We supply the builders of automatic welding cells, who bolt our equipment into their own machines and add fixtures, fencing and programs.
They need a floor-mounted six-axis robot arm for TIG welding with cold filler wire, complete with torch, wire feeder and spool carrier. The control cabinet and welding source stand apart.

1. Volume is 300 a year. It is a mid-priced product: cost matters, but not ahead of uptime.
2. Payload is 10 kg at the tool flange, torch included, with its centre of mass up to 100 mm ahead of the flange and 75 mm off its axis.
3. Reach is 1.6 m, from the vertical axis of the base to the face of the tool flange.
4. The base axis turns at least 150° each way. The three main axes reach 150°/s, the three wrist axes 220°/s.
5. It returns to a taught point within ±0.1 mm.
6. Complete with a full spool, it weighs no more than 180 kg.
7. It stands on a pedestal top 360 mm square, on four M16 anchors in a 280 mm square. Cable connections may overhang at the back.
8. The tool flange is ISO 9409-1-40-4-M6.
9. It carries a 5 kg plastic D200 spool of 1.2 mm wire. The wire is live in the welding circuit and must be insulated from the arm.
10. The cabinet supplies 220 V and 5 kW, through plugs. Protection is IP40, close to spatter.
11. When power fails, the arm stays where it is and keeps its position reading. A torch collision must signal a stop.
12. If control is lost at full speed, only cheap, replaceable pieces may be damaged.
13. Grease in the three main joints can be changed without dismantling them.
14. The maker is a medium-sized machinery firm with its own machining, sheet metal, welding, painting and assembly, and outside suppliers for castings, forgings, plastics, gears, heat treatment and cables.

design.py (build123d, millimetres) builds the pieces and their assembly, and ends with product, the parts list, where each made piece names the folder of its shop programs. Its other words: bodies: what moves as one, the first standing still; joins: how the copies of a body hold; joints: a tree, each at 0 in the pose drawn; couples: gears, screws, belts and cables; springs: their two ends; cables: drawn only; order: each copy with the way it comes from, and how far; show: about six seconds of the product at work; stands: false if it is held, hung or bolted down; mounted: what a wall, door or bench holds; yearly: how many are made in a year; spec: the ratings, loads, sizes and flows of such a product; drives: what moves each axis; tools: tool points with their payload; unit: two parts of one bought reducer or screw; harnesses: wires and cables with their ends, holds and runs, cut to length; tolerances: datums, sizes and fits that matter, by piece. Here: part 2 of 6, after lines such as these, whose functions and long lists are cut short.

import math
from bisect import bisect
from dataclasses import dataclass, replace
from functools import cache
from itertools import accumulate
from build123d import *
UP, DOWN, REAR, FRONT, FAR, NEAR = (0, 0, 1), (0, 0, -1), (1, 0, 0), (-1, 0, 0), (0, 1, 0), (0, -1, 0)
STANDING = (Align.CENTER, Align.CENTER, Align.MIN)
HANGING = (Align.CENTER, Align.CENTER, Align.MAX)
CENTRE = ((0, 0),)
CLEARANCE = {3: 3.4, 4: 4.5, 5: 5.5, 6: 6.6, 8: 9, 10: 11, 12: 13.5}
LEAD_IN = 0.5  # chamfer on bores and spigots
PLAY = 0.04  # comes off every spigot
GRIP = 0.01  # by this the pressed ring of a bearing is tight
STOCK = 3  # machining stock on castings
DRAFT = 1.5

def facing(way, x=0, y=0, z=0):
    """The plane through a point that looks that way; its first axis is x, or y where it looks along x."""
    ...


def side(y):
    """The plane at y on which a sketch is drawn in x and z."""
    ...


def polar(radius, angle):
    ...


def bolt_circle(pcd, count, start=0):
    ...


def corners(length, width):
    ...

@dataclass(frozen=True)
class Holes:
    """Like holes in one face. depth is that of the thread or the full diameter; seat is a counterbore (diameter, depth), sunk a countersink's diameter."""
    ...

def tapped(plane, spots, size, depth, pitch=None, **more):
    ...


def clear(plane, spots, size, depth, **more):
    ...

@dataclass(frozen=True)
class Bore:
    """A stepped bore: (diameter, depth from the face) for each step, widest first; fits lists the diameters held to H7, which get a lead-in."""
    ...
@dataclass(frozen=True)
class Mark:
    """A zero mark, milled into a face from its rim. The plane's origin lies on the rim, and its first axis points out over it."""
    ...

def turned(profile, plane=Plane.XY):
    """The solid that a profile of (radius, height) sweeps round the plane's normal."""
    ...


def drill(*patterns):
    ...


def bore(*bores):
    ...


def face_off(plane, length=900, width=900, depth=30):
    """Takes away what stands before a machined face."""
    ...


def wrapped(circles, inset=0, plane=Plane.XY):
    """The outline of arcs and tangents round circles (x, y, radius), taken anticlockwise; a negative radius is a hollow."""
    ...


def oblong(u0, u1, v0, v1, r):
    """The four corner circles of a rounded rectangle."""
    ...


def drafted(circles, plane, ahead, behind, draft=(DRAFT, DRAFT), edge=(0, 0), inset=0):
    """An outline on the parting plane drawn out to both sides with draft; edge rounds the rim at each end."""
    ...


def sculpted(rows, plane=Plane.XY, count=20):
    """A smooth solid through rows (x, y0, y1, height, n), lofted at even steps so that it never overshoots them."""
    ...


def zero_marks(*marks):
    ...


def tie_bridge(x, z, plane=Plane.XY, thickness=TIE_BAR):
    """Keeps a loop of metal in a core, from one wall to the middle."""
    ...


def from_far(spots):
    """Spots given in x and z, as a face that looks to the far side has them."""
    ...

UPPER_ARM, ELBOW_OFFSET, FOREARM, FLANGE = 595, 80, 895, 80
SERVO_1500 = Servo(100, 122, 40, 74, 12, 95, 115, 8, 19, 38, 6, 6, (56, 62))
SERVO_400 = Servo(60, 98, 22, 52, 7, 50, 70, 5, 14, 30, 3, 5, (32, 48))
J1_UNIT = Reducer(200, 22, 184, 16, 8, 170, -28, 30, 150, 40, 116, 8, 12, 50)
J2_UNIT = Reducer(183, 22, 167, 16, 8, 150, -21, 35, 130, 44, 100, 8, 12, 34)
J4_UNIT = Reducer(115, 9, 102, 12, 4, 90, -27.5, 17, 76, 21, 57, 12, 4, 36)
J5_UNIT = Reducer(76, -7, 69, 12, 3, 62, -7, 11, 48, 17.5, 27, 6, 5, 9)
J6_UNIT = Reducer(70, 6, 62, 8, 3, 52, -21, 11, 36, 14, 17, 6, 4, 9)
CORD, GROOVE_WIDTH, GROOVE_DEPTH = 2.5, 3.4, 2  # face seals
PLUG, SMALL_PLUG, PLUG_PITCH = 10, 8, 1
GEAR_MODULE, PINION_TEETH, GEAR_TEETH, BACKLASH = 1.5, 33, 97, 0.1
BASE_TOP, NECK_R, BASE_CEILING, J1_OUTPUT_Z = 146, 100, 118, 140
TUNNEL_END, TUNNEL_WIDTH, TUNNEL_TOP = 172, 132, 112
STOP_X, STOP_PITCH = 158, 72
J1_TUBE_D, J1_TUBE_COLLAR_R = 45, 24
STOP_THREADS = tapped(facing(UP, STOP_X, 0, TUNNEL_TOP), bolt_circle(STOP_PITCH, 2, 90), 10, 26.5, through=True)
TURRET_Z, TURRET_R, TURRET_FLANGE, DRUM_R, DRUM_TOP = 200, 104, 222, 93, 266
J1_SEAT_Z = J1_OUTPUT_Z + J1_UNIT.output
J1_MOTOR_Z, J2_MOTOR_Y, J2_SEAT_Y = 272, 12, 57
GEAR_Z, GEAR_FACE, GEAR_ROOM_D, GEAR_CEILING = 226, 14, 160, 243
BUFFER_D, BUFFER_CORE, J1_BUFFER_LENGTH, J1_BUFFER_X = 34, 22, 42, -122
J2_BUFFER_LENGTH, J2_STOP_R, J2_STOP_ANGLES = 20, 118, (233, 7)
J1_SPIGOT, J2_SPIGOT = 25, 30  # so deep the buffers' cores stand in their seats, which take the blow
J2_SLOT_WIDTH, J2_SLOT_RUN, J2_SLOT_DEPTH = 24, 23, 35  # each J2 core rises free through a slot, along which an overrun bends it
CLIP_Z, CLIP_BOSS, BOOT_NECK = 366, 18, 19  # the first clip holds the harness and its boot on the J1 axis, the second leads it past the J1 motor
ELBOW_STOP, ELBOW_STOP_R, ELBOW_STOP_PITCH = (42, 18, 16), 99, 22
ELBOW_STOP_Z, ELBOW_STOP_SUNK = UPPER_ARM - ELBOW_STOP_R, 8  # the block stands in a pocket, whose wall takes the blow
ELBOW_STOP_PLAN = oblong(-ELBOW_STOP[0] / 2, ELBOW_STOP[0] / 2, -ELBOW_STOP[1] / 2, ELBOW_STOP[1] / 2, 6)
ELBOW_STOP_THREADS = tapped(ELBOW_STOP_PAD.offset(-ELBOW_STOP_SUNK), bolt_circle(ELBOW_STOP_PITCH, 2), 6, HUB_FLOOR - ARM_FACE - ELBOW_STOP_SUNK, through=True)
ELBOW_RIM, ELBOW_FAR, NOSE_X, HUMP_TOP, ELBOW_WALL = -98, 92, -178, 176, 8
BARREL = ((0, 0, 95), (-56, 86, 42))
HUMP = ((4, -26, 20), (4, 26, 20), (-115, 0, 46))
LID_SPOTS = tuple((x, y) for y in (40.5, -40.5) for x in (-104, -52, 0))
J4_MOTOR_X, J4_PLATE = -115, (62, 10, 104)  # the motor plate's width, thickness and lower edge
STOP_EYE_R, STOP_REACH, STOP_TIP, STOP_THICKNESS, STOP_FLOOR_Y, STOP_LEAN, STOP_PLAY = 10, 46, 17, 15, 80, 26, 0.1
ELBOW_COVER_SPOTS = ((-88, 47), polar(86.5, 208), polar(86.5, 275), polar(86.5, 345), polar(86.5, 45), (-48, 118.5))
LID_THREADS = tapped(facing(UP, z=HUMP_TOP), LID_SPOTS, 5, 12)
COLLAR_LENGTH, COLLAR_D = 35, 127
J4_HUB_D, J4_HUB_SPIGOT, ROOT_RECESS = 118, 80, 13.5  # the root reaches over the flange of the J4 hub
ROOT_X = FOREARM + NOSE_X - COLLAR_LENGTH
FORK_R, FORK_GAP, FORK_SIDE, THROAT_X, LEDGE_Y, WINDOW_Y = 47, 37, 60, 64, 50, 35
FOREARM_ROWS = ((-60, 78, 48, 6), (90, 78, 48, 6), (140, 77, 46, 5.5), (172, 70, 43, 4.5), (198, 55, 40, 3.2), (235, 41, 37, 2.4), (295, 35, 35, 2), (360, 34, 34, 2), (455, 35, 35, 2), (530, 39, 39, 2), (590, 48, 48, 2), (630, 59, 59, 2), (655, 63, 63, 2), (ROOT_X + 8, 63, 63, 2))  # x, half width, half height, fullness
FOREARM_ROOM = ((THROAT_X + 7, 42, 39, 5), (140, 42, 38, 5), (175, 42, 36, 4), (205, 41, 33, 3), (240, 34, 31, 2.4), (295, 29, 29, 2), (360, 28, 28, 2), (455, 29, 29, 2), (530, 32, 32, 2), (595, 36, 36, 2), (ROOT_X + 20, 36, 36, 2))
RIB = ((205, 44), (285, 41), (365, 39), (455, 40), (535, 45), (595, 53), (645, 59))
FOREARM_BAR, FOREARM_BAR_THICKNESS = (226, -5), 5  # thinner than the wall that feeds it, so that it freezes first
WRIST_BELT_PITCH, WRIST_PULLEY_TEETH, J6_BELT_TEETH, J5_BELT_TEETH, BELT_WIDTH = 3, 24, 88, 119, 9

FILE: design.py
J6_MOTOR_X, J5_MOTOR_X = (WRIST_BELT_PITCH * (teeth - WRIST_PULLEY_TEETH) / 2 for teeth in (J6_BELT_TEETH, J5_BELT_TEETH))
GAP = oblong(-80, THROAT_X, -FORK_GAP, FORK_GAP, 9)
BAY = oblong(THROAT_X + 6, 168, -31.5, 31.5, 6)
WINDOW = oblong(THROAT_X + 8, 166, -21.5, 21.5, 5.5)
SOCKET_NOTCHES = [oblong(x - 9.5, x + 9.5, -31.5, 31.5, 4.5) for x in (J5_MOTOR_X, J6_MOTOR_X)]
PLATE_SPOTS = corners(28, 52)
SIDE_COVER_SPOTS = ((-42.5, 0), (26, 40), (100, 40), (150, 36), (150, -36), (100, -40), (26, -40))
FORK_BEARING = (50, 65, 7)
FORK_BEARING_Y = 44
J5_SEAT_Y = 48.5
ROOT_PCD, ROOT_GRIP, FLUTE_WIDTH = 106, 34, 18
ROOT_SPOTS = bolt_circle(ROOT_PCD, 6, 30)

J5_SEAT = Bore(facing(FAR, y=FORK_SIDE), ((J5_UNIT.flange_d + 1, FORK_SIDE - J5_SEAT_Y), (J5_UNIT.body_d, FORK_SIDE - FORK_GAP)), (J5_UNIT.body_d,))
J5_CASE_THREADS = tapped(facing(FAR, y=J5_SEAT_Y), J5_UNIT.spots, 3, 7)
FORK_BEARING_SEAT = Bore(side(-FORK_SIDE), ((FORK_BEARING[1], FORK_SIDE - FORK_BEARING_Y + 1), (61, FORK_SIDE - FORK_GAP)), (FORK_BEARING[1],))  # the outer ring slides in by hand, and floats
PLATE_THREADS = [tapped(facing(way, x, way[1] * LEDGE_Y), PLATE_SPOTS, 4, 12, through=True) for way, x in ((FAR, J5_MOTOR_X), (NEAR, J6_MOTOR_X))]
SIDE_COVER_THREADS = [tapped(facing(way, y=way[1] * FORK_SIDE), SIDE_COVER_SPOTS, 3, 8) for way in (FAR, NEAR)]
ROOT_SEAT = Bore(facing(REAR, ROOT_X), ((J4_HUB_D + 1, ROOT_RECESS), (J4_HUB_SPIGOT, ROOT_RECESS + 6)), (J4_HUB_SPIGOT,))
ROOT_SCREWS = clear(ROOT_SEAT.plane.offset(-ROOT_RECESS), ROOT_SPOTS, 6, ROOT_GRIP - ROOT_RECESS)
FOREARM_EARTH_THREAD = tapped(side(-LEDGE_Y), ((146, 26.5),), 4, 12, through=True)
FOREARM_MARKS = Mark(Plane((ROOT_X, FOREARM_ROWS[-1][1], 0), FAR, REAR), 6), Mark(Plane((0, FORK_GAP, FORK_R + 1), NEAR, UP), 6, 4)  # J4 and J5
PAD, PAD_TOP = oblong(120, 160, -12, 12, 5), 49
PAD_THREADS = tapped(facing(UP, 140, 0, PAD_TOP), bolt_circle(24, 2), 4, 6)  # for a clip that carries the wire liner
FLUTE = oblong(535, ROOT_X - ROOT_GRIP, -FLUTE_WIDTH / 2, FLUTE_WIDTH / 2, 3.5)
FLUTE_FLOORS = [facing(way, z=47.5 * way[2]) for way in (UP, DOWN)] + [facing(way, 0, 40.5 * way[1], z) for way in (FAR, NEAR) for z in (ROOT_PCD / 4, -ROOT_PCD / 4)]


def tapering(rows):
    return [(x, -width, width, height, n) for x, width, height, n in rows]


@cache
def forearm_outside():
    with BuildPart() as forearm:
        add(sculpted(tapering(FOREARM_ROWS), count=32))
        with BuildSketch(Plane.XZ):
            Circle(FORK_R)
            Polygon((0, -FORK_R), (60, -70), (800, -70), (800, 70), (60, 70), (0, FORK_R), align=None)
        extrude(amount=100, both=True, mode=Mode.INTERSECT)
        add(drafted(oblong(-80, ROOT_X + 5, -FORK_SIDE - 4.5, FORK_SIDE + 4.5, 3), Plane.XY, 70, 70), mode=Mode.INTERSECT)
        add(sculpted([(x, -width, width, 9, 3) for x, width in RIB], count=10))
        add(drafted(PAD, facing(UP, z=PAD_TOP - 7), 7 + STOCK, 0))
        add(drafted(GAP, Plane.XY, 60, 60, (-DRAFT, -DRAFT), inset=STOCK + 0.5), mode=Mode.SUBTRACT)
    return forearm.part


@cache
def forearm_room():
    with BuildPart() as room:
        add(sculpted(tapering(FOREARM_ROOM)))
        extrude(wrapped(WINDOW, STOCK, side(0)), FORK_SIDE + 20, both=True)
        tie_bridge(*FOREARM_BAR, thickness=FOREARM_BAR_THICKNESS)
    return room.part


@cache
def make_forearm():
    with BuildPart() as forearm:
        add(forearm_outside())
        add(forearm_room(), mode=Mode.SUBTRACT)
        face_off(ROOT_SEAT.plane)
        face_off(PAD_THREADS.plane, 50, 30)
        extrude(wrapped(GAP), 60, both=True, mode=Mode.SUBTRACT)
        for way, notch in zip((FAR, NEAR), SOCKET_NOTCHES):
            face_off(facing(way, y=way[1] * FORK_SIDE), 500)
            extrude(wrapped(BAY, plane=facing(way, y=way[1] * LEDGE_Y)), 20, mode=Mode.SUBTRACT)
            extrude([wrapped(cut, plane=facing(way, y=way[1] * WINDOW_Y)) for cut in (WINDOW, notch)], 30, mode=Mode.SUBTRACT)
        extrude([wrapped(FLUTE, plane=floor) for floor in FLUTE_FLOORS], 30, mode=Mode.SUBTRACT)
        bore(J5_SEAT, FORK_BEARING_SEAT, ROOT_SEAT)
        drill(J5_CASE_THREADS, *PLATE_THREADS, *SIDE_COVER_THREADS, ROOT_SCREWS, FOREARM_EARTH_THREAD, PAD_THREADS)
        zero_marks(*FOREARM_MARKS)
    return forearm.part


# ---------------------------------------------------------------- wrist body (z along J6 from the wrist centre)

WRIST_R, WRIST_SIDE, J6_SEAT_Z, TRUNNION_SPIGOT = 45, FORK_GAP - 1, 49, 38
J5_OUTPUT_Y, WRIST_WEB = J5_SEAT_Y - J5_UNIT.output, 8
TRUNNION_SPOTS = bolt_circle(44, 4, 45)

J6_SEAT = Bore(facing(UP, z=J6_SEAT_Z), ((J6_UNIT.body_d, GROOVE_DEPTH - J6_UNIT.back), (32, J6_SEAT_Z - 5)), (J6_UNIT.body_d,))
J6_CASE_THREADS = tapped(J6_SEAT.plane, J6_UNIT.spots, 3, 8)
TRUNNION_SEAT = Bore(side(-WRIST_SIDE), ((TRUNNION_SPIGOT, WRIST_SIDE + J5_OUTPUT_Y - WRIST_WEB),), (TRUNNION_SPIGOT,))
TRUNNION_THREADS = tapped(TRUNNION_SEAT.plane, TRUNNION_SPOTS, 3, 8)
J5_OUTPUT_SEAT = Bore(facing(FAR, y=WRIST_SIDE), ((J5_UNIT.output_d, WRIST_SIDE - J5_OUTPUT_Y),), (J5_UNIT.output_d,))
J5_OUTPUT_SCREWS = clear(facing(FAR, y=J5_OUTPUT_Y), J5_UNIT.output_spots, 5, WRIST_WEB)
WRIST_PLUGS = tapped(facing(DOWN, z=-WRIST_R), bolt_circle(22, 2, 90), SMALL_PLUG, WRIST_R - TRUNNION_SPIGOT / 2 + 1, PLUG_PITCH, through=True, seat=(10, 1))  # grease inlet and vent of the mitre gears
WRIST_MARK = Mark(Plane((WRIST_R, WRIST_SIDE, 0), REAR, FAR))


@cache
def wrist_body_outside():
    with BuildPart() as wrist:
        add(Solid.make_cylinder(WRIST_R, 100, side(50)))
        Cylinder(J6_UNIT.flange_d / 2, 60, align=STANDING)
        fillet(wrist.edges(Select.NEW), 3)
        add(drafted(oblong(-WRIST_SIDE - 3.5, WRIST_SIDE + 3.5, -60, J6_SEAT_Z + 3.5, 2), Plane.YZ, 50, 50), mode=Mode.INTERSECT)
    return wrist.part


def wrist_body_room():
    with BuildPart() as room:
        add(Solid.make_cylinder(TRUNNION_SPIGOT / 2 - STOCK, 80, side(J5_OUTPUT_Y - WRIST_WEB - STOCK)))
        add(turned([(0, 0), (13, 0), (13, 30), (J6_UNIT.body_d / 2 - STOCK, 32), (J6_UNIT.body_d / 2 - STOCK, J6_SEAT_Z + 22), (0, J6_SEAT_Z + 22)]))
    return room.part


@cache
def make_wrist_body():
    with BuildPart() as wrist:
        add(wrist_body_outside())
        for seat in (J6_SEAT, TRUNNION_SEAT, J5_OUTPUT_SEAT):
            face_off(seat.plane)
            bore(seat)
        drill(J6_CASE_THREADS, TRUNNION_THREADS, J5_OUTPUT_SCREWS, WRIST_PLUGS)
        zero_marks(WRIST_MARK)
    return wrist.part


# ---------------------------------------------------------------- turned pieces and gears


def spigot(d, end, foot):
    """Profile points of a spigot that slides into a bore of d, from its chamfered end to its foot."""
    r = (d - PLAY) / 2
    return [(r - LEAD_IN, end), (r, end + math.copysign(LEAD_IN, foot - end)), (r, foot)]


@dataclass(frozen=True)
class Round:
    """A turned piece: (radius, z) along its outside and its bore, both with z rising."""

    outside: list
    inside: list = ()

    @property
    def profile(self):
        return [*self.outside, *(self.inside[::-1] or [(0, self.outside[-1][1]), (0, self.outside[0][1])])]


def turned_piece(shape, *holes):
    with BuildPart() as piece:
        with BuildSketch(Plane.XZ):
            Polygon(*shape.profile, align=None)
        revolve(axis=Axis.Z)
        drill(*holes)
    return piece.part


# The two rings are clamped with their reducers: steel, painted on the rim only, with bare faces
J1_RING_Z, J1_RING_R = J1_SEAT_Z - J1_UNIT.flange, 103.5
J1_RING = Round(
    [(J1_RING_R - 0.5, J1_RING_Z), (J1_RING_R, J1_RING_Z + 0.5), (J1_RING_R, TURRET_Z - 0.5), (J1_RING_R - 0.5, TURRET_Z)],
    [(J1_UNIT.flange_d / 2 + 0.5, J1_RING_Z), (J1_UNIT.flange_d / 2 + 0.5, J1_SEAT_Z), (J1_UNIT.body_d / 2 + 0.25, J1_SEAT_Z), (J1_UNIT.body_d / 2 + 0.25, TURRET_Z)],
)
J1_RING_HOLES = clear(facing(UP, z=TURRET_Z), J1_UNIT.spots, 8, TURRET_Z - J1_SEAT_Z)
J2_RING_WEB = 5
J2_RING = Round([(97.5, 0), (98, 0.5), (98, 15.5), (97.5, 16)], [(J2_UNIT.body_d / 2 + 0.25, 0), (J2_UNIT.body_d / 2 + 0.25, J2_RING_WEB), (92, J2_RING_WEB), (92, 16)])
J2_RING_HOLES = clear(facing(DOWN), J2_UNIT.spots, 8, J2_RING_WEB)
TUBE_R, TUBE_GRIP, TUBE_TOP = J1_TUBE_D / 2, 0.04, DRUM_TOP - 1  # pressed into the base
LINER_SEAT, LINER_SEAT_Z, LINER_BORE, LINER_ENDS = 41, TUBE_TOP - 20, 35, (BASE_CEILING - 3, CLIP_Z - 14)
LINER_NECK, BOOT_LIP = (40, 10), 0.5  # the boot's skirt turns round the neck with a gap of 0.5, and its lip is pressed so far onto the rim
J1_TUBE = Round(
    [(TUBE_R - 0.5, BASE_CEILING), (TUBE_R + TUBE_GRIP, BASE_CEILING + 2), (TUBE_R + TUBE_GRIP, J1_OUTPUT_Z), (J1_TUBE_COLLAR_R, J1_OUTPUT_Z), (J1_TUBE_COLLAR_R, J1_OUTPUT_Z + 4), (TUBE_R, J1_OUTPUT_Z + 5.5), (TUBE_R, TUBE_TOP - 2), (TUBE_R - 0.7, TUBE_TOP)],
    [(21, BASE_CEILING), (20, BASE_CEILING + 1), (20, LINER_SEAT_Z - 2), (LINER_SEAT / 2, LINER_SEAT_Z - 1), (LINER_SEAT / 2, TUBE_TOP - LEAD_IN), (LINER_SEAT / 2 + 0.3, TUBE_TOP)],
)
J1_LINER = Round(  # keeps the twisting wires off the steel, and guards them up to the boot
    [(19.2, LINER_ENDS[0]), (19.7, LINER_ENDS[0] + LEAD_IN), (19.7, LINER_SEAT_Z), (LINER_SEAT / 2 + TUBE_GRIP, LINER_SEAT_Z + 3), (LINER_SEAT / 2 + TUBE_GRIP, TUBE_TOP), (21.5, TUBE_TOP),
     (21.5, LINER_ENDS[1] - LINER_NECK[1] - 2), (LINER_NECK[0] / 2, LINER_ENDS[1] - LINER_NECK[1]), (LINER_NECK[0] / 2, LINER_ENDS[1] - 1), (LINER_NECK[0] / 2 - LEAD_IN, LINER_ENDS[1])],
    [(LINER_BORE / 2 + 1, LINER_ENDS[0]), (LINER_BORE / 2, LINER_ENDS[0] + 3), (LINER_BORE / 2, LINER_ENDS[1] - 3), (LINER_BORE / 2 + 1, LINER_ENDS[1])],
)


def make_j1_ring():
    return turned_piece(J1_RING, J1_RING_HOLES)


def make_j2_ring():
    return turned_piece(J2_RING, J2_RING_HOLES)


def make_j1_cable_tube():
    return turned_piece(J1_TUBE)


def make_j1_tube_liner():
    return turned_piece(J1_LINER)


# The buffers' cores, from the casting's face. That of J1 is hardened, and its screw only keeps it in
CORE_R = (BUFFER_CORE - PLAY) / 2
J1_BUFFER_CORE = Round([*spigot(BUFFER_CORE, -J1_SPIGOT, J1_BUFFER_LENGTH - LEAD_IN), (CORE_R - LEAD_IN, J1_BUFFER_LENGTH)], [(CLEARANCE[10] / 2, z) for z in (-J1_SPIGOT, J1_BUFFER_LENGTH)])
# Those of J2 are left soft and pressed in. An overrun bends the whole length of the taper, and the core is then replaced
J2_ROOT_R, J2_ROOT_END, J2_NECK_D, J2_NECK_Z = (BUFFER_CORE + 0.04) / 2, -J2_SLOT_DEPTH - J2_SPIGOT, 15, 3

J2_HEAD_Z, J2_HEAD_END = 8, J2_BUFFER_LENGTH - 2  # the head ends inside its sleeve, so that it tilts clear of the arm
J2_CORE_ROOT = [(J2_ROOT_R - LEAD_IN, J2_ROOT_END), (J2_ROOT_R, J2_ROOT_END + 2), (J2_ROOT_R, -J2_SLOT_DEPTH)]
J2_CORE_HEAD = [(CORE_R, J2_HEAD_Z), (CORE_R, J2_HEAD_END - LEAD_IN), (CORE_R - LEAD_IN, J2_HEAD_END)]
J2_CORE_THREAD = tapped(facing(UP, z=J2_HEAD_END), CENTRE, 8, 10)  # the bore vents the seat, and oil pumped in here jacks a bent core out
J2_BUFFER_CORE = Round([*J2_CORE_ROOT, (J2_NECK_D / 2, J2_NECK_Z), *J2_CORE_HEAD], [(J2_CORE_THREAD.drill_d / 2, z) for z in (J2_ROOT_END, J2_HEAD_END)])


def make_j1_buffer_core():
    return turned_piece(J1_BUFFER_CORE)


@cache
def make_j2_buffer_core():
    return turned_piece(J2_BUFFER_CORE, J2_CORE_THREAD)


def gear_outline(teeth):
    pitch = GEAR_MODULE * teeth / 2
    base, tip, root = pitch * math.cos(math.radians(20)), pitch + GEAR_MODULE, pitch - 1.25 * GEAR_MODULE
    involute = lambda r: math.tan(a := math.acos(min(base / r, 1))) - a
    half = lambda r: math.degrees((math.pi * GEAR_MODULE / 2 - BACKLASH) / 2 / pitch + involute(pitch) - involute(r))
    start, edges = max(base, root), []
    radii = [start + (tip - start) * k / 4 for k in range(5)]
    for k in range(teeth):
        mid, after = 360 * k / teeth, 360 * (k + 1) / teeth
        for way in (-1, 1):
            edges.append(Edge.make_spline([Vector(polar(r, mid + way * half(r))) for r in radii]))
            if start > root:
                edges.append(Edge.make_line(polar(root, mid + way * half(root)), polar(start, mid + way * half(start))))
        edges.append(Edge.make_three_point_arc(polar(tip, mid - half(tip)), polar(tip, mid), polar(tip, mid + half(tip))))
        edges.append(Edge.make_three_point_arc(polar(root, mid + half(root)), polar(root, (mid + after) / 2), polar(root, after - half(root))))
    return Face(Wire(edges))


HUB_PILOT, HUB_SPOTS = 64, bolt_circle(84, 6)
GEAR_R, PINION_R = (GEAR_MODULE * (teeth + 2) / 2 for teeth in (GEAR_TEETH, PINION_TEETH))
CENTRE_GEAR = Round([(GEAR_R, 0), (GEAR_R, GEAR_FACE)], [(HUB_PILOT / 2 + LEAD_IN, 0), (HUB_PILOT / 2, LEAD_IN), (HUB_PILOT / 2, GEAR_FACE)])
GEAR_SCREWS = clear(facing(UP, z=GEAR_FACE), HUB_SPOTS, 5, GEAR_FACE, seat=(10, 6))
PINION_END, PINION_WEB, PINION_BORE = J1_MOTOR_Z - GEAR_Z + 1, SERVO_1500.shaft + 0.5, SERVO_1500.shaft_d / 2
PINION_TEETH_Z = PINION_END - GEAR_FACE - 2
PINION = Round(
    [(15.5, SERVO_1500.shoulder), (16, SERVO_1500.shoulder + 0.5), (16, PINION_TEETH_Z - 1), (17, PINION_TEETH_Z), (PINION_R, PINION_TEETH_Z), (PINION_R, PINION_END)],
    [(PINION_BORE + LEAD_IN, SERVO_1500.shoulder), (PINION_BORE, SERVO_1500.shoulder + LEAD_IN), (PINION_BORE, PINION_WEB), (12.5, PINION_WEB), (12.5, PINION_END)],
)
END_PLATE = 4
PINION_PLATE = Round([(11.7, 0), (12, 0.3), (12, END_PLATE - 0.3), (11.7, END_PLATE)], [(CLEARANCE[6] / 2, 0), (CLEARANCE[6] / 2, END_PLATE)])
KEY_LENGTH, KEYWAY_TOP = 20, 2.8  # DIN 6885 A


def keyway(servo, start, end):
    add(Solid.make_box(servo.shaft_d / 2 + KEYWAY_TOP, servo.key, end - start, Plane((0, -servo.key / 2, start))), mode=Mode.SUBTRACT)


def wrist_keyway(end):
    add(Solid.make_box(WRIST_KEY[0], SHAFT_D / 2 + WRIST_KEYWAY_TOP, end, Plane((-WRIST_KEY[0] / 2, 0, 0))), mode=Mode.SUBTRACT)


def make_centre_gear():
    with BuildPart() as gear:
        extrude(gear_outline(GEAR_TEETH), GEAR_FACE, UP)
        add(turned([(0, 0), *CENTRE_GEAR.inside, (0, GEAR_FACE)]), mode=Mode.SUBTRACT)
        drill(GEAR_SCREWS)
    return gear.part


def make_j1_pinion():
    with BuildPart() as pinion:
        extrude(gear_outline(PINION_TEETH).moved(Pos(0, 0, PINION_TEETH_Z)), PINION_END - PINION_TEETH_Z, UP)
        add(turned([(0, SERVO_1500.shoulder), *PINION.outside[:4], (0, PINION_TEETH_Z)]))
        add(turned([(0, SERVO_1500.shoulder), *PINION.inside, (0, PINION_END)]), mode=Mode.SUBTRACT)
        keyway(SERVO_1500, 0, PINION_END)
    return pinion.part


def make_pinion_end_plate():
    return turned_piece(PINION_PLATE)


# J4 bearing, cable tube and pulley: z from the reducer's seat toward the forearm
J4_TUBE_D, J4_INPUT_D, J4_INPUT_END, J4_INPUT_BORE, J4_INPUT_SPOTS = 26, 42, -33.5, 29, bolt_circle(35.5, 6)
# The forearm's hub runs in a crossed roller bearing of its own, ahead of the reducer's. The collar stands still and clamps its outer ring onto the
# carrier; the hub clamps its inner ring onto the reducer's output, over a shim that is picked to 0.01 so that neither bearing strains the other
J4_BEARING, J4_SHOULDERS, J4_SHIM, CARRIER_D = (70, 100, 13), (78, 92), 1, 120
J4_BEARING_Z = J4_UNIT.output + J4_SHIM
J4_BEARING_TOP, COLLAR_FACE, COLLAR_NOSE, COLLAR_PCD = J4_BEARING_Z + J4_BEARING[2], COLLAR_LENGTH - 1, COLLAR_LENGTH + 3, 111
J4_HUB_FLOOR, J4_HUB_FACE, J4_HUB_RECESS = COLLAR_NOSE + 1, COLLAR_LENGTH + ROOT_RECESS, 68
J4_CARRIER = Round(
    [(CARRIER_D / 2 - LEAD_IN, J4_UNIT.flange), (CARRIER_D / 2, J4_UNIT.flange + LEAD_IN), (CARRIER_D / 2, J4_BEARING_Z - LEAD_IN), (CARRIER_D / 2 - LEAD_IN, J4_BEARING_Z)],
    [(J4_UNIT.body_d / 2 + LEAD_IN, J4_UNIT.flange), (J4_UNIT.body_d / 2, J4_UNIT.flange + LEAD_IN), (J4_UNIT.body_d / 2, J4_BEARING_Z - 1), (J4_SHOULDERS[1] / 2, J4_BEARING_Z)],
)
CARRIER_SCREWS = clear(facing(UP, z=J4_BEARING_Z), J4_UNIT.spots, 4, J4_BEARING_Z - J4_UNIT.flange, seat=(7.5, 5))
CARRIER_THREADS = tapped(CARRIER_SCREWS.plane, bolt_circle(COLLAR_PCD, 12), 4, CARRIER_SCREWS.depth, through=True)
J4_COLLAR = Round(
    [(COLLAR_D / 2 - 0.5, 1), (COLLAR_D / 2, 1.5), (COLLAR_D / 2, COLLAR_FACE - 0.5), (COLLAR_D / 2 - 0.5, COLLAR_FACE), (COLLAR_PCD / 2, COLLAR_FACE), (COLLAR_PCD / 2, COLLAR_NOSE)],
    [(CARRIER_D / 2 + 0.2, 1), (CARRIER_D / 2 + 0.2, J4_BEARING_Z + 0.2), (J4_BEARING[1] / 2 + LEAD_IN, J4_BEARING_Z + 0.2), (J4_BEARING[1] / 2, J4_BEARING_Z + 0.2 + LEAD_IN),
     (J4_BEARING[1] / 2, J4_BEARING_TOP), (J4_SHOULDERS[1] / 2, J4_BEARING_TOP), (J4_SHOULDERS[1] / 2, COLLAR_NOSE)],
)
COLLAR_SCREWS = clear(facing(UP, z=COLLAR_NOSE), CARRIER_THREADS.spots, 4, COLLAR_NOSE - J4_BEARING_Z, seat=(7.5, 8))
COLLAR_MARKS = Mark(Plane((-COLLAR_D / 2, 0, 1), FRONT, DOWN)), Mark(Plane((COLLAR_D / 2, 0, COLLAR_FACE), REAR, UP))  # to the elbow and to the forearm
J4_HUB = Round(
    [*spigot(J4_UNIT.bore, J4_UNIT.output - 4, J4_UNIT.output + 0.2), (J4_BEARING[0] / 2 - 0.3, J4_UNIT.output + 0.2), (J4_BEARING[0] / 2, J4_UNIT.output + 0.5), (J4_BEARING[0] / 2, J4_BEARING_TOP),
     (J4_SHOULDERS[0] / 2, J4_BEARING_TOP), (J4_SHOULDERS[0] / 2, J4_HUB_FLOOR - 2), (J4_SHOULDERS[0] / 2 + 2, J4_HUB_FLOOR), (J4_HUB_D / 2, J4_HUB_FLOOR),
     (J4_HUB_D / 2, J4_HUB_FACE - LEAD_IN), (J4_HUB_D / 2 - LEAD_IN, J4_HUB_FACE), *spigot(J4_HUB_SPIGOT, J4_HUB_FACE + 4, J4_HUB_FACE)[::-1]],
    [(J4_TUBE_D / 2 + 0.1, J4_UNIT.output - 4), (J4_TUBE_D / 2 + 0.1, J4_HUB_FLOOR), (J4_HUB_RECESS / 2, J4_HUB_FLOOR), (J4_HUB_RECESS / 2, J4_HUB_FACE + 4)],
)
J4_HUB_SCREWS = clear(facing(UP, z=J4_HUB_FLOOR), J4_UNIT.output_spots, 4, J4_HUB_FLOOR - J4_UNIT.output, seat=(8, 8))
J4_HUB_THREADS = tapped(facing(UP, z=J4_HUB_FACE), ROOT_SPOTS, 6, J4_HUB_FACE - J4_HUB_FLOOR, through=True)
J4_KEY_HOLES = Holes(J4_HUB_THREADS.plane, bolt_circle(COLLAR_PCD, 2), 4, J4_HUB_THREADS.depth, through=True)  # the collar's screws are tightened through these, once the hub has centred it
J4_TUBE_THREADS = tapped(J4_HUB_SCREWS.plane, bolt_circle(38, 3), 3, 8)
J4_TUBE_END, J4_TUBE_TOP = -56, J4_HUB_FLOOR + 4
J4_TUBE = Round(
    [(J4_TUBE_D / 2, J4_TUBE_END), (J4_TUBE_D / 2, J4_HUB_FLOOR), (23, J4_HUB_FLOOR), (23, J4_TUBE_TOP)],
    [(12, J4_TUBE_END), (11, J4_TUBE_END + 1), (11, J4_TUBE_TOP - 2), (13, J4_TUBE_TOP)],
)
J4_TUBE_SCREWS = clear(facing(UP, z=J4_TUBE_TOP), J4_TUBE_THREADS.spots, 3, 4)
J4_BELT_PITCH, J4_BELT_TEETH, J4_PULLEY_TEETH, J4_MOTOR_PULLEY_TEETH = 5, 53, 32, 24  # HTD 5M
HTD = {3: (0.38, 1.28, 2.0, 0.8), 5: (0.57, 2.2, 3.3, 1.15)}  # by pitch: pitch line above the tips, groove depth, groove width, belt's back
J4_PULLEY_END, J4_BELT_Z = -49, -42


def tip_radius(pitch, teeth):
    return round(pitch * teeth / (2 * math.pi) - HTD[pitch][0], 2)


J4_PULLEY_R = tip_radius(J4_BELT_PITCH, J4_PULLEY_TEETH)
J4_PULLEY = Round(
    [(J4_PULLEY_R, J4_PULLEY_END), (J4_PULLEY_R, J4_PULLEY_END + 13), (22.5, J4_PULLEY_END + 13), (22.5, J4_INPUT_END + 3)],
    [(J4_INPUT_BORE / 2, J4_PULLEY_END), (J4_INPUT_BORE / 2, J4_INPUT_END), (J4_INPUT_D / 2, J4_INPUT_END), (J4_INPUT_D / 2, J4_INPUT_END + 3)],
)
J4_PULLEY_SCREWS = clear(facing(DOWN, z=J4_PULLEY_END), J4_INPUT_SPOTS, 3, J4_INPUT_END - J4_PULLEY_END)


def make_j4_collar():
    with BuildPart() as collar:
        add(turned_piece(J4_COLLAR, COLLAR_SCREWS))
        zero_marks(*COLLAR_MARKS)
    return collar.part


def make_j4_bearing_carrier():
    return turned_piece(J4_CARRIER, CARRIER_SCREWS, CARRIER_THREADS)


def make_j4_hub():
    return turned_piece(J4_HUB, J4_HUB_SCREWS, J4_HUB_THREADS, J4_KEY_HOLES, J4_TUBE_THREADS)


def make_j4_cable_tube():
    return turned_piece(J4_TUBE, J4_TUBE_SCREWS)


def belt_grooves(pitch, teeth, z):
    _, depth, width, _ = HTD[pitch]
    with BuildSketch(Plane.XY.offset(z)) as grooves:
        with PolarLocations(tip_radius(pitch, teeth), teeth):
            SlotOverall(2 * depth, width)
    return grooves.sketch


def make_j4_pulley():
    with BuildPart() as pulley:
        add(turned_piece(J4_PULLEY, J4_PULLEY_SCREWS))
        extrude(belt_grooves(J4_BELT_PITCH, J4_PULLEY_TEETH, J4_PULLEY_END), 14, mode=Mode.SUBTRACT)
    return pulley.part


# Trunnion and cross shaft: z from the wrist centre toward the near side
SHAFT_D, SHAFT_FLAT, SHAFT_BEARING = 8, 0.5, (8, 19, 6)
SHIM, SHIM_D = 1, 11.5  # picked in steps of 0.05, to give each mitre gear its mounting distance from the seat of its unit
MITRE_TEETH, MITRE_BACK, MITRE_SCREW_Z = 24, 25, 20.5
TRUNNION_START, TRUNNION_END = MITRE_BACK + SHIM, 55
PULLEY_Y, PULLEY_HUB, WRIST_BELT_Y = TRUNNION_END + SHIM, 7.5, 70
TRUNNION_R, SHAFT_SEAT_R = (FORK_BEARING[0] + GRIP) / 2, (SHAFT_BEARING[1] - GRIP) / 2
SHAFT_SEAL, SHAFT_SEAL_Z, TRUNNION_BORE = (SHAFT_D, 16, 7), 41, 14  # the seal keeps the gears' grease from the belt
TRUNNION_O_RING, TRUNNION_GROOVE, TRUNNION_GROOVE_Z = (34, 2), (34.8, 2.8), 31  # bore and cord; the groove's diameter and width
TRUNNION = Round(
    [*spigot(TRUNNION_SPIGOT, TRUNNION_START, WRIST_SIDE), (TRUNNION_R - LEAD_IN, WRIST_SIDE), (TRUNNION_R, WRIST_SIDE + LEAD_IN), (TRUNNION_R, FORK_BEARING_Y + FORK_BEARING[2] + 0.2), (27, FORK_BEARING_Y + FORK_BEARING[2] + 0.2), (27, TRUNNION_END)],
    [(10, TRUNNION_START), (SHAFT_SEAT_R, TRUNNION_START + LEAD_IN), (SHAFT_SEAT_R, TRUNNION_START + SHAFT_BEARING[2]), (TRUNNION_BORE / 2, TRUNNION_START + SHAFT_BEARING[2]), (TRUNNION_BORE / 2, SHAFT_SEAL_Z),
     (SHAFT_SEAL[1] / 2, SHAFT_SEAL_Z), (SHAFT_SEAL[1] / 2, TRUNNION_END - SHAFT_BEARING[2] - 0.8), (SHAFT_SEAL[1] / 2 + 0.3, TRUNNION_END - SHAFT_BEARING[2]), (SHAFT_SEAT_R, TRUNNION_END - SHAFT_BEARING[2]), (SHAFT_SEAT_R, TRUNNION_END - LEAD_IN), (10, TRUNNION_END)],
)
TRUNNION_SCREWS = clear(facing(UP, z=TRUNNION_END), TRUNNION_SPOTS, 3, TRUNNION_END - WRIST_SIDE)
SHAFT_START, SHAFT_END = 10, 76
CROSS_SHAFT = Round([(SHAFT_D / 2 - LEAD_IN, SHAFT_START), (SHAFT_D / 2, SHAFT_START + LEAD_IN), (SHAFT_D / 2, SHAFT_END - LEAD_IN), (SHAFT_D / 2 - LEAD_IN, SHAFT_END)])
# Each mitre gear and wrist pulley is driven by a key DIN 6885 A, 3 wide as on the 100 W servos, and tight in its seat; a set screw square to it takes up the hub's play
SHAFT_FLATS, FLAT_LENGTH = (MITRE_SCREW_Z, PULLEY_Y + PULLEY_HUB / 2), 6  # under the gear, under the pulley
SHAFT_KEYS, WRIST_KEY, WRIST_KEY_SEAT, WRIST_KEYWAY_TOP = (MITRE_BACK - 7, PULLEY_Y + 10), (3, 10), 1.8, 1.4
GEAR_SEAT, PULLEY_SEAT = zip(SHAFT_FLATS, SHAFT_KEYS)


def wrist_key_place(z):
    return Rot(0, 0, 90) * Pos(SHAFT_D / 2 - WRIST_KEY_SEAT, 0, z)


def hub_seat(flat_z, key_z, centre=Location()):
    """Cuts a hub's flat and key seat into a shaft; centre is the wrist centre, as the shaft has it."""
    flat = Solid.make_box(2, SHAFT_D, FLAT_LENGTH, Plane((SHAFT_D / 2 - SHAFT_FLAT, -SHAFT_D / 2, flat_z - FLAT_LENGTH / 2)))
    add([flat.moved(centre), make_key(*WRIST_KEY).moved(centre * wrist_key_place(key_z))], mode=Mode.SUBTRACT)


def make_trunnion():
    d, width = TRUNNION_GROOVE
    with BuildPart() as trunnion:
        add(turned_piece(TRUNNION, TRUNNION_SCREWS))
        with BuildSketch(Plane.XY.offset(TRUNNION_GROOVE_Z)):
            Circle(TRUNNION_R)
            Circle(d / 2, mode=Mode.SUBTRACT)
        extrude(amount=width / 2, both=True, mode=Mode.SUBTRACT)
    return trunnion.part


def make_cross_shaft():
    with BuildPart() as shaft:
        add(turned_piece(CROSS_SHAFT))
        hub_seat(*GEAR_SEAT)
        hub_seat(*PULLEY_SEAT)
    return shaft.part


# J6 ring and tool flange: z along J6 from the wrist centre
J6_RING_Z, J6_OUTPUT_Z, J6_SEAL = J6_SEAT_Z + J6_UNIT.flange, J6_SEAT_Z + J6_UNIT.output, (42, 50, 4)
J6_SEAL_Z, J6_RING_END, J6_NOSE_R, FLANGE_BACK = 63, 73, 27.5, 68  # the nose reaches over the flange, so that their zero marks lie one over the other
J6_RING = Round(
    [(J6_UNIT.flange_d / 2, J6_RING_Z), (J6_UNIT.flange_d / 2, J6_RING_Z + 3.5), (J6_UNIT.flange_d / 2 - 0.5, J6_RING_Z + 4), (J6_NOSE_R, J6_RING_Z + 4), (J6_NOSE_R, J6_RING_END - 0.5), (J6_NOSE_R - 0.5, J6_RING_END)],
    [(23.5, J6_RING_Z), (23, J6_RING_Z + LEAD_IN), (23, J6_SEAL_Z), (J6_SEAL[1] / 2, J6_SEAL_Z), (J6_SEAL[1] / 2, FLANGE_BACK - 1), (J6_SEAL[1] / 2 + 0.4, FLANGE_BACK - 0.5), (J6_SEAL[1] / 2 + 0.4, J6_RING_END)],
)
J6_RING_SCREWS = clear(facing(DOWN, z=J6_RING_Z), J6_UNIT.spots, 3, 4)
FLANGE_PILOT, FLANGE_SPOTS, FLANGE_PIN, FLANGE_WEB = 25, bolt_circle(40, 4, 45), ((20, 0),), 6  # ISO 9409-1-40-4-M6
TOOL_FLANGE = Round(  # its web is whole, and shuts the grease into the bore of the J6 unit
    [(J6_SEAL[0] / 2 - 0.6, J6_OUTPUT_Z - 2), (J6_SEAL[0] / 2, J6_OUTPUT_Z - 0.5), (J6_SEAL[0] / 2, FLANGE_BACK), (25, FLANGE_BACK), (25, FLANGE - LEAD_IN), (25 - LEAD_IN, FLANGE)],
    [(J6_UNIT.output_d / 2 + 0.3, J6_OUTPUT_Z - 2), (J6_UNIT.output_d / 2, J6_OUTPUT_Z - 1.7), (J6_UNIT.output_d / 2, J6_OUTPUT_Z), (0, J6_OUTPUT_Z), (0, J6_OUTPUT_Z + FLANGE_WEB), (FLANGE_PILOT / 2, J6_OUTPUT_Z + FLANGE_WEB), (FLANGE_PILOT / 2, FLANGE - LEAD_IN), (FLANGE_PILOT / 2 + LEAD_IN, FLANGE)],
)
FLANGE_SCREWS = clear(facing(DOWN, z=J6_OUTPUT_Z), J6_UNIT.output_spots, 4, FLANGE_WEB)
FLANGE_THREADS = tapped(facing(UP, z=FLANGE), FLANGE_SPOTS, 6, 7.5)
FLANGE_PIN_HOLE = Holes(facing(UP, z=FLANGE), FLANGE_PIN, 6, 6, reamed=True)
J6_RING_MARK = Mark(Plane((0, J6_NOSE_R, J6_RING_END), FAR, UP), 4, J6_RING_END - FLANGE_BACK)
FLANGE_MARK = Mark(Plane((0, TOOL_FLANGE.outside[-2][0], FLANGE), FAR, UP), depth=FLANGE - FLANGE_BACK + 0.5)


def make_j6_ring():
    with BuildPart() as ring:
        add(turned_piece(J6_RING, J6_RING_SCREWS))
        zero_marks(J6_RING_MARK)
    return ring.part


def make_tool_flange():
    with BuildPart() as flange:
        add(turned_piece(TOOL_FLANGE, FLANGE_SCREWS, FLANGE_THREADS, FLANGE_PIN_HOLE))
        zero_marks(FLANGE_MARK)
    return flange.part


# ---------------------------------------------------------------- milled pieces

J1_STOP_TOP, J1_STOP_SHOULDER, J1_STOP_BLADE, J1_STOP_SLOT, J1_STOP_ROOT = 193, 158, 24, 12, 124
J1_STOP_NOSE = (141, 177)  # cut back to this x below this z, so that it meets the buffer only 15 under its seat
J1_STOP_BACK = facing(REAR, 170)
J1_STOP_PLAN = ((166, -44, 4), (166, 44, 4), (150, 44, 4), (135, 22, -11), (114, 7, 4), (114, -7, 4), (135, -22, -11), (150, -44, 4))
J1_STOP_SLOTS = [tuple((way * (J1_STOP_BLADE + J1_STOP_SLOT) / 2, z + J1_STOP_SLOT / 2, J1_STOP_SLOT / 2) for z in (J1_STOP_ROOT, J1_STOP_SHOULDER)) for way in (-1, 1)]
J1_STOP_SCREWS = clear(facing(UP, STOP_X, 0, J1_STOP_SHOULDER), STOP_THREADS.spots, 10, J1_STOP_SHOULDER - TUNNEL_TOP, seat=(18, 11))
ELBOW_STOP_SCREWS = clear(facing(UP, z=ELBOW_STOP[2]), ELBOW_STOP_THREADS.spots, 6, ELBOW_STOP[2] + ELBOW_STOP_SUNK, seat=(11, 6))
STOP_BEND_R = (6, 20)  # inside and outside the bend of the J3 stop link
STOP_BEND = (18, STOP_BEND_R[1] - STOP_REACH)
STOP_LINK = ((4 - STOP_TIP, 4 - STOP_REACH, 4), (*STOP_BEND, STOP_BEND_R[1]), (18, 3, -8), (0, 0, STOP_EYE_R), (7, -17, -6), (*STOP_BEND, -STOP_BEND_R[0]))
STOP_LINK_SCREW = clear(facing(UP, z=STOP_THICKNESS / 2), CENTRE, 6, STOP_THICKNESS)
J3_BUFFER_THREAD = tapped(side(-STOP_REACH), CENTRE, 4, 11, through=True)
LID_FLANGE, LID_TOP, LID_PAD = HUMP_TOP + 5, 192, ((-2, -21, 12), (-2, 21, 12), (-100, 0, 33))
POST_SPOTS = tuple((u - 52, v) for u, v in corners(96, 44))
LID_SCREWS = clear(facing(UP, z=LID_FLANGE), LID_SPOTS, 5, LID_FLANGE - HUMP_TOP)
POST_THREADS = tapped(facing(UP, z=LID_TOP), POST_SPOTS, 6, 11)


def belt_centres(pitch, teeth, large, small):
    slack = pitch * (teeth - (large + small) / 2)
    return (slack + math.sqrt(slack**2 - 2 * (pitch * (large - small) / math.pi) ** 2)) / 4


J4_MOTOR_Z = ELBOW_OFFSET + round(belt_centres(J4_BELT_PITCH, J4_BELT_TEETH, J4_PULLEY_TEETH, J4_MOTOR_PULLEY_TEETH), 2)
J4_MOTOR_SEAT = Bore(facing(REAR, J4_MOTOR_X, 0, J4_MOTOR_Z), ((SERVO_400.pilot, J4_PLATE[1]),), (SERVO_400.pilot,))
J4_MOTOR_THREADS = tapped(J4_MOTOR_SEAT.plane, SERVO_400.spots, 5, J4_PLATE[1], through=True)
J4_PLATE_Y, J4_PLATE_TOP, J4_EAR = J4_PLATE[0] / 2, HUMP_TOP - 3, (-38, 155)  # the ear's tip and lower edge
J4_PLATE_OUTLINE = (
    *oblong(0, J4_PLATE_Y, J4_PLATE[2], J4_PLATE_TOP, 1)[:2], *oblong(J4_EAR[0], 0, J4_EAR[1], J4_PLATE_TOP, 1)[2:],
    (-J4_PLATE_Y - 4.5, J4_EAR[1] - 4.5, -4.5), (3 - J4_PLATE_Y, J4_PLATE[2] + 3, 3),
)
J4_PLATE_THREADS = tapped(facing(FAR, J4_MOTOR_X - J4_PLATE[1] / 2, J4_PLATE_Y, J4_MOTOR_Z), from_far([(0, z) for z in (-32, -18, 18)]), 4, 8)
PULL_THREAD = tapped(facing(UP, J4_MOTOR_X - J4_PLATE[1] / 2, -17, J4_PLATE_TOP), CENTRE, 4, 6)  # for the spring balance that tensions the belt, 100 N


def make_j1_stop():
    with BuildPart() as stop:
        extrude(wrapped(J1_STOP_PLAN, plane=facing(UP, z=TUNNEL_TOP)), J1_STOP_TOP - TUNNEL_TOP)
        for way in (-1, 1):
            face_off(facing(UP, STOP_X, way * (J1_STOP_BLADE / 2 + 25), J1_STOP_SHOULDER), 80, 50, J1_STOP_TOP)
        face_off(facing(FRONT, J1_STOP_NOSE[0]), 80, 2 * J1_STOP_NOSE[1], 40)
        extrude([wrapped(slot, plane=J1_STOP_BACK) for slot in J1_STOP_SLOTS], -40, mode=Mode.SUBTRACT)
        drill(J1_STOP_SCREWS)
    return stop.part


def make_elbow_stop():
    with BuildPart() as stop:
        extrude(wrapped(ELBOW_STOP_PLAN, 0.05, ELBOW_STOP_SCREWS.plane), -ELBOW_STOP_SCREWS.depth)
        drill(ELBOW_STOP_SCREWS)
    return stop.part


@cache
def make_stop_link():
    with BuildPart() as link:
        extrude(wrapped(STOP_LINK), STOP_THICKNESS / 2, both=True)
        drill(STOP_LINK_SCREW, J3_BUFFER_THREAD)
    return link.part


def make_elbow_lid():
    with BuildPart() as lid:
        extrude(wrapped(HUMP, plane=LID_THREADS.plane), LID_FLANGE - HUMP_TOP)
        extrude(wrapped(LID_PAD, plane=LID_THREADS.plane), LID_TOP - HUMP_TOP)
        drill(LID_SCREWS, POST_THREADS)
    return lid.part


def make_j4_motor_plate():
    with BuildPart() as plate:
        extrude(wrapped(J4_PLATE_OUTLINE, plane=facing(REAR, J4_MOTOR_X)), -J4_PLATE[1])
        bore(J4_MOTOR_SEAT)
        drill(J4_MOTOR_THREADS, J4_PLATE_THREADS, PULL_THREAD)
    return plate.part


# ---------------------------------------------------------------- torch bracket (z along J6, x toward the torch)

MOUNT_D, MOUNT_END, BOOT_END, STEM_END = 56, 153, 176, 180
STEM_PINS, LINK_PIN, PIN_PROUD, PIN_FLANGE = ((-9, 0), (9, 0)), (4, 18), 6, (6, 1.5)  # a round and a diamond dowel in reamed holes keep the electrode within 0.2
TORCH_X, TORCH_D, NECK_D, GUIDE_X, GUIDE_D, ELECTRODE_TIP = 152, 22, 18, 200, 8, 324
SWIVEL, LINK_HALF, LINK_HEIGHT, SWIVEL_BOSS = (71, 188), 12, 17, (32, 18)
RING_D, RING_HEIGHT, LAP_X = 36, 14, 52
LINK_OUTLINE = ((-20, STEM_END + 4, 4), (55, STEM_END - 6, -6), (*SWIVEL, 15), (55, STEM_END + LINK_HEIGHT + 6, -6), (-20, STEM_END + LINK_HEIGHT - 4, 4))
SWIVEL_PLANE = facing(NEAR, SWIVEL[0], 0, SWIVEL[1])
SWIVEL_THREADS = [tapped(SWIVEL_PLANE, bolt_circle(20, 8), 3, 10), tapped(SWIVEL_PLANE, CENTRE, 4, 10)]
SWIVEL_SCREWS = [clear(SWIVEL_PLANE.offset(LINK_HALF), h.spots, h.d, LINK_HALF, seat=(2 * h.d, h.d)) for h in SWIVEL_THREADS]
STEM_SCREW = clear(facing(DOWN, z=STEM_END), CENTRE, 6, LINK_HEIGHT)
ROUND_PIN_HOLE = Holes(STEM_SCREW.plane, STEM_PINS[:1], LINK_PIN[0], LINK_PIN[1] - PIN_PROUD, reamed=True)
DIAMOND_PIN_HOLE = replace(ROUND_PIN_HOLE, spots=STEM_PINS[1:], seat=(PIN_FLANGE[0] + 0.5, PIN_FLANGE[1] + 0.1))
PIN_SCREW_THREAD = tapped(facing(NEAR, STEM_PINS[0][0], -LINK_HALF, STEM_END + LINK_HEIGHT / 2), CENTRE, 4, LINK_HALF - 0.5)
TORCH_BORE = Bore(facing(UP, TORCH_X, 0, STEM_END + RING_HEIGHT), ((TORCH_D, RING_HEIGHT),), (TORCH_D,))
TORCH_SCREW_THREAD = tapped(facing(NEAR, TORCH_X, -RING_D / 2, STEM_END + RING_HEIGHT / 2), CENTRE, 6, 8, through=True)
HOLDER_PLAN = ((52, 2, 2), (128, -6, -6), (TORCH_X, 0, RING_D / 2), (135.5, 18, -6), (96, 18, -6), (86, SWIVEL_BOSS[1] - 3, 3), (52, SWIVEL_BOSS[1] - 2, 2))
HOLDER_SIDE = ((*SWIVEL, SWIVEL_BOSS[0] / 2), (88, STEM_END - 6, -6), (180, STEM_END + 2, 2), (180, STEM_END + RING_HEIGHT - 2, 2), (91, STEM_END + RING_HEIGHT + 6, -6))
CLAMP_Z, CLAMP_HEIGHT, CLAMP_LEAF = 230, 24, 7
CLAMP_MIDDLE = CLAMP_Z + CLAMP_HEIGHT / 2

NECK_CLAMP_PLAN = ((146, -6, 8), (156, -4, 10), (169.5, -3.5, -3.5), (186, 1, 1), (186, 7, 1), (167.5, 12, -4), (156, 6, 8), (146, 6, 8))
GUIDE_CLAMP_PLAN = ((171, -6, 1), (205, -3, 4), (205, 4, 4), (196, 4.5, 3.5), (189, 3.5, -3.5), (171, -1, 1))
CLAMP_THREADS = tapped(facing(NEAR, 178.5, 0, CLAMP_MIDDLE), corners(9, 13), 3, 8, through=True)
CLAMP_SCREWS = clear(CLAMP_THREADS.plane.offset(CLAMP_LEAF), CLAMP_THREADS.spots, 3, CLAMP_LEAF)
NECK_BORE = Bore(facing(UP, TORCH_X, 0, CLAMP_Z + CLAMP_HEIGHT), ((NECK_D, CLAMP_HEIGHT),), (NECK_D,))
GUIDE_HOLE = Holes(facing(UP, GUIDE_X, 0, CLAMP_Z + CLAMP_HEIGHT), CENTRE, GUIDE_D + 0.1, CLAMP_HEIGHT, through=True)
NECK_SCREW_THREADS = tapped(facing(FRONT, TORCH_X - 14, 0, CLAMP_MIDDLE), bolt_circle(14, 2, 90), 4, 6, through=True)
GUIDE_SCREW_THREADS = tapped(facing(REAR, GUIDE_X + 9, 0, CLAMP_MIDDLE), bolt_circle(14, 2, 90), 4, 6, through=True)
GUIDE_TOP, GUIDE_STRAIGHTS, GUIDE_BEND, GUIDE_WALL, GUIDE_THREAD = 177, (82, 18), (42, 40), 2, 7  # the bend's angle and radius
GUIDE_END = Pos(GUIDE_X - GUIDE_BEND[1], 0, GUIDE_TOP + GUIDE_STRAIGHTS[0]) * Rot(0, -GUIDE_BEND[0], 0) * Pos(GUIDE_BEND[1], 0, GUIDE_STRAIGHTS[1])


def make_torch_link():
    with BuildPart() as link:
        extrude(wrapped(LINK_OUTLINE, plane=side(0)), LINK_HALF, both=True)
        face_off(facing(FAR, LAP_X + 25, 0, SWIVEL[1]), 50)
        drill(*SWIVEL_SCREWS, STEM_SCREW, ROUND_PIN_HOLE, DIAMOND_PIN_HOLE, PIN_SCREW_THREAD)
    return link.part


def make_torch_holder():
    with BuildPart() as holder:
        extrude(wrapped(HOLDER_SIDE, plane=side(0)), RING_D, both=True)
        extrude(wrapped(HOLDER_PLAN), 2 * STEM_END, mode=Mode.INTERSECT)
        bore(TORCH_BORE)
        drill(*SWIVEL_THREADS, TORCH_SCREW_THREAD)
    return holder.part


def make_neck_clamp():
    with BuildPart() as clamp:
        extrude(wrapped(NECK_CLAMP_PLAN, plane=facing(UP, z=CLAMP_Z)), CLAMP_HEIGHT)
        bore(NECK_BORE)
        drill(CLAMP_THREADS, NECK_SCREW_THREADS)
    return clamp.part


def make_guide_clamp():
    with BuildPart() as clamp:
        extrude(wrapped(GUIDE_CLAMP_PLAN, plane=facing(UP, z=CLAMP_Z)), CLAMP_HEIGHT)
        drill(GUIDE_HOLE, CLAMP_SCREWS, GUIDE_SCREW_THREADS)
    return clamp.part


def make_wire_guide():
    with BuildPart() as guide:
        with BuildLine(Plane.XZ) as path:
            first = Line((GUIDE_X, GUIDE_TOP), (GUIDE_X, GUIDE_TOP + GUIDE_STRAIGHTS[0]))
            bend = CenterArc((GUIDE_X - GUIDE_BEND[1], GUIDE_TOP + GUIDE_STRAIGHTS[0]), GUIDE_BEND[1], 0, GUIDE_BEND[0])
            Line(bend @ 1, GUIDE_END.position)
        with BuildSketch(Plane(first @ 0)):
            Circle(GUIDE_D / 2)
            Circle(GUIDE_D / 2 - GUIDE_WALL, mode=Mode.SUBTRACT)
        sweep(path=path.wire())
        with Locations(facing(DOWN, GUIDE_X, 0, GUIDE_TOP).location, GUIDE_END):
            Cylinder(2.5, GUIDE_THREAD, align=HANGING, mode=Mode.SUBTRACT)
    return guide.part


# ---------------------------------------------------------------- covers

COVER_WALL, ELBOW_COVER_DEPTH, ELBOW_COVER_SEAT, SIDE_COVER_DEPTH, SIDE_COVER_SEAT = 2.5, 56, 3.5, 20, 3
GATE = (8, 1.8)
GASKET, GASKET_FITTED, GASKET_LAND = 1, 0.85, 9.5
SIDE_COVER = ((0, 0, FORK_R - 0.5), (100, -15, 30), (151, -12, 28.5), (151, 12, 28.5), (100, 15, 30))


def cover_form(outline, inset, depth, draft, edge, facets, flare, spots, screw, seat, wall=0):
    """A domed cover on z = 0, with flats between the points (x, z) of facets and a flared scallop down to each screw's seat; with wall, the room inside it."""
    mouths = [tuple(wrapped(outline, -10).outer_wire().closest_points(Vector(spot))[0])[:2] for spot in spots]
    with BuildPart() as cover:
        add(drafted(outline, Plane.XY, depth - wall, 0, (draft, 0), (edge - wall, 0), inset + wall))
        for (x0, z0), (x1, z1) in zip(facets, facets[1:]):
            face_off(Plane((x0, 0, z0), FAR, (z0 - z1, 0, x1 - x0)).offset(-wall))
        r, floor = screw + 0.5 + wall, 0 if wall else seat
        add([drafted(((*spot, r), (*mouth, r + 2)), facing(UP, z=floor), depth + 1, 0, (-flare, 0)) for spot, mouth in zip(spots, mouths)], mode=Mode.SUBTRACT)
    return cover.part


def domed_cover(*form):
    spots, screw, seat = form[-3:]
    with BuildPart() as cover:
        add(cover_form(*form))
        with Locations((cover.part.bounding_box().max.X - 0.5, 0)):  # the gate's pad
            Box(2, *GATE, align=STANDING)
        add(cover_form(*form, COVER_WALL), mode=Mode.SUBTRACT)
        drill(clear(facing(UP, z=seat), spots, screw, seat))
    return cover.part


ELBOW_COVER_FACETS = ((-95, 8), (-72, 41), (-50, ELBOW_COVER_DEPTH))
ELBOW_COVER_FORM = (BARREL, 2.5, ELBOW_COVER_DEPTH, 4, 24, ELBOW_COVER_FACETS, 2, ELBOW_COVER_SPOTS, 4, ELBOW_COVER_SEAT)
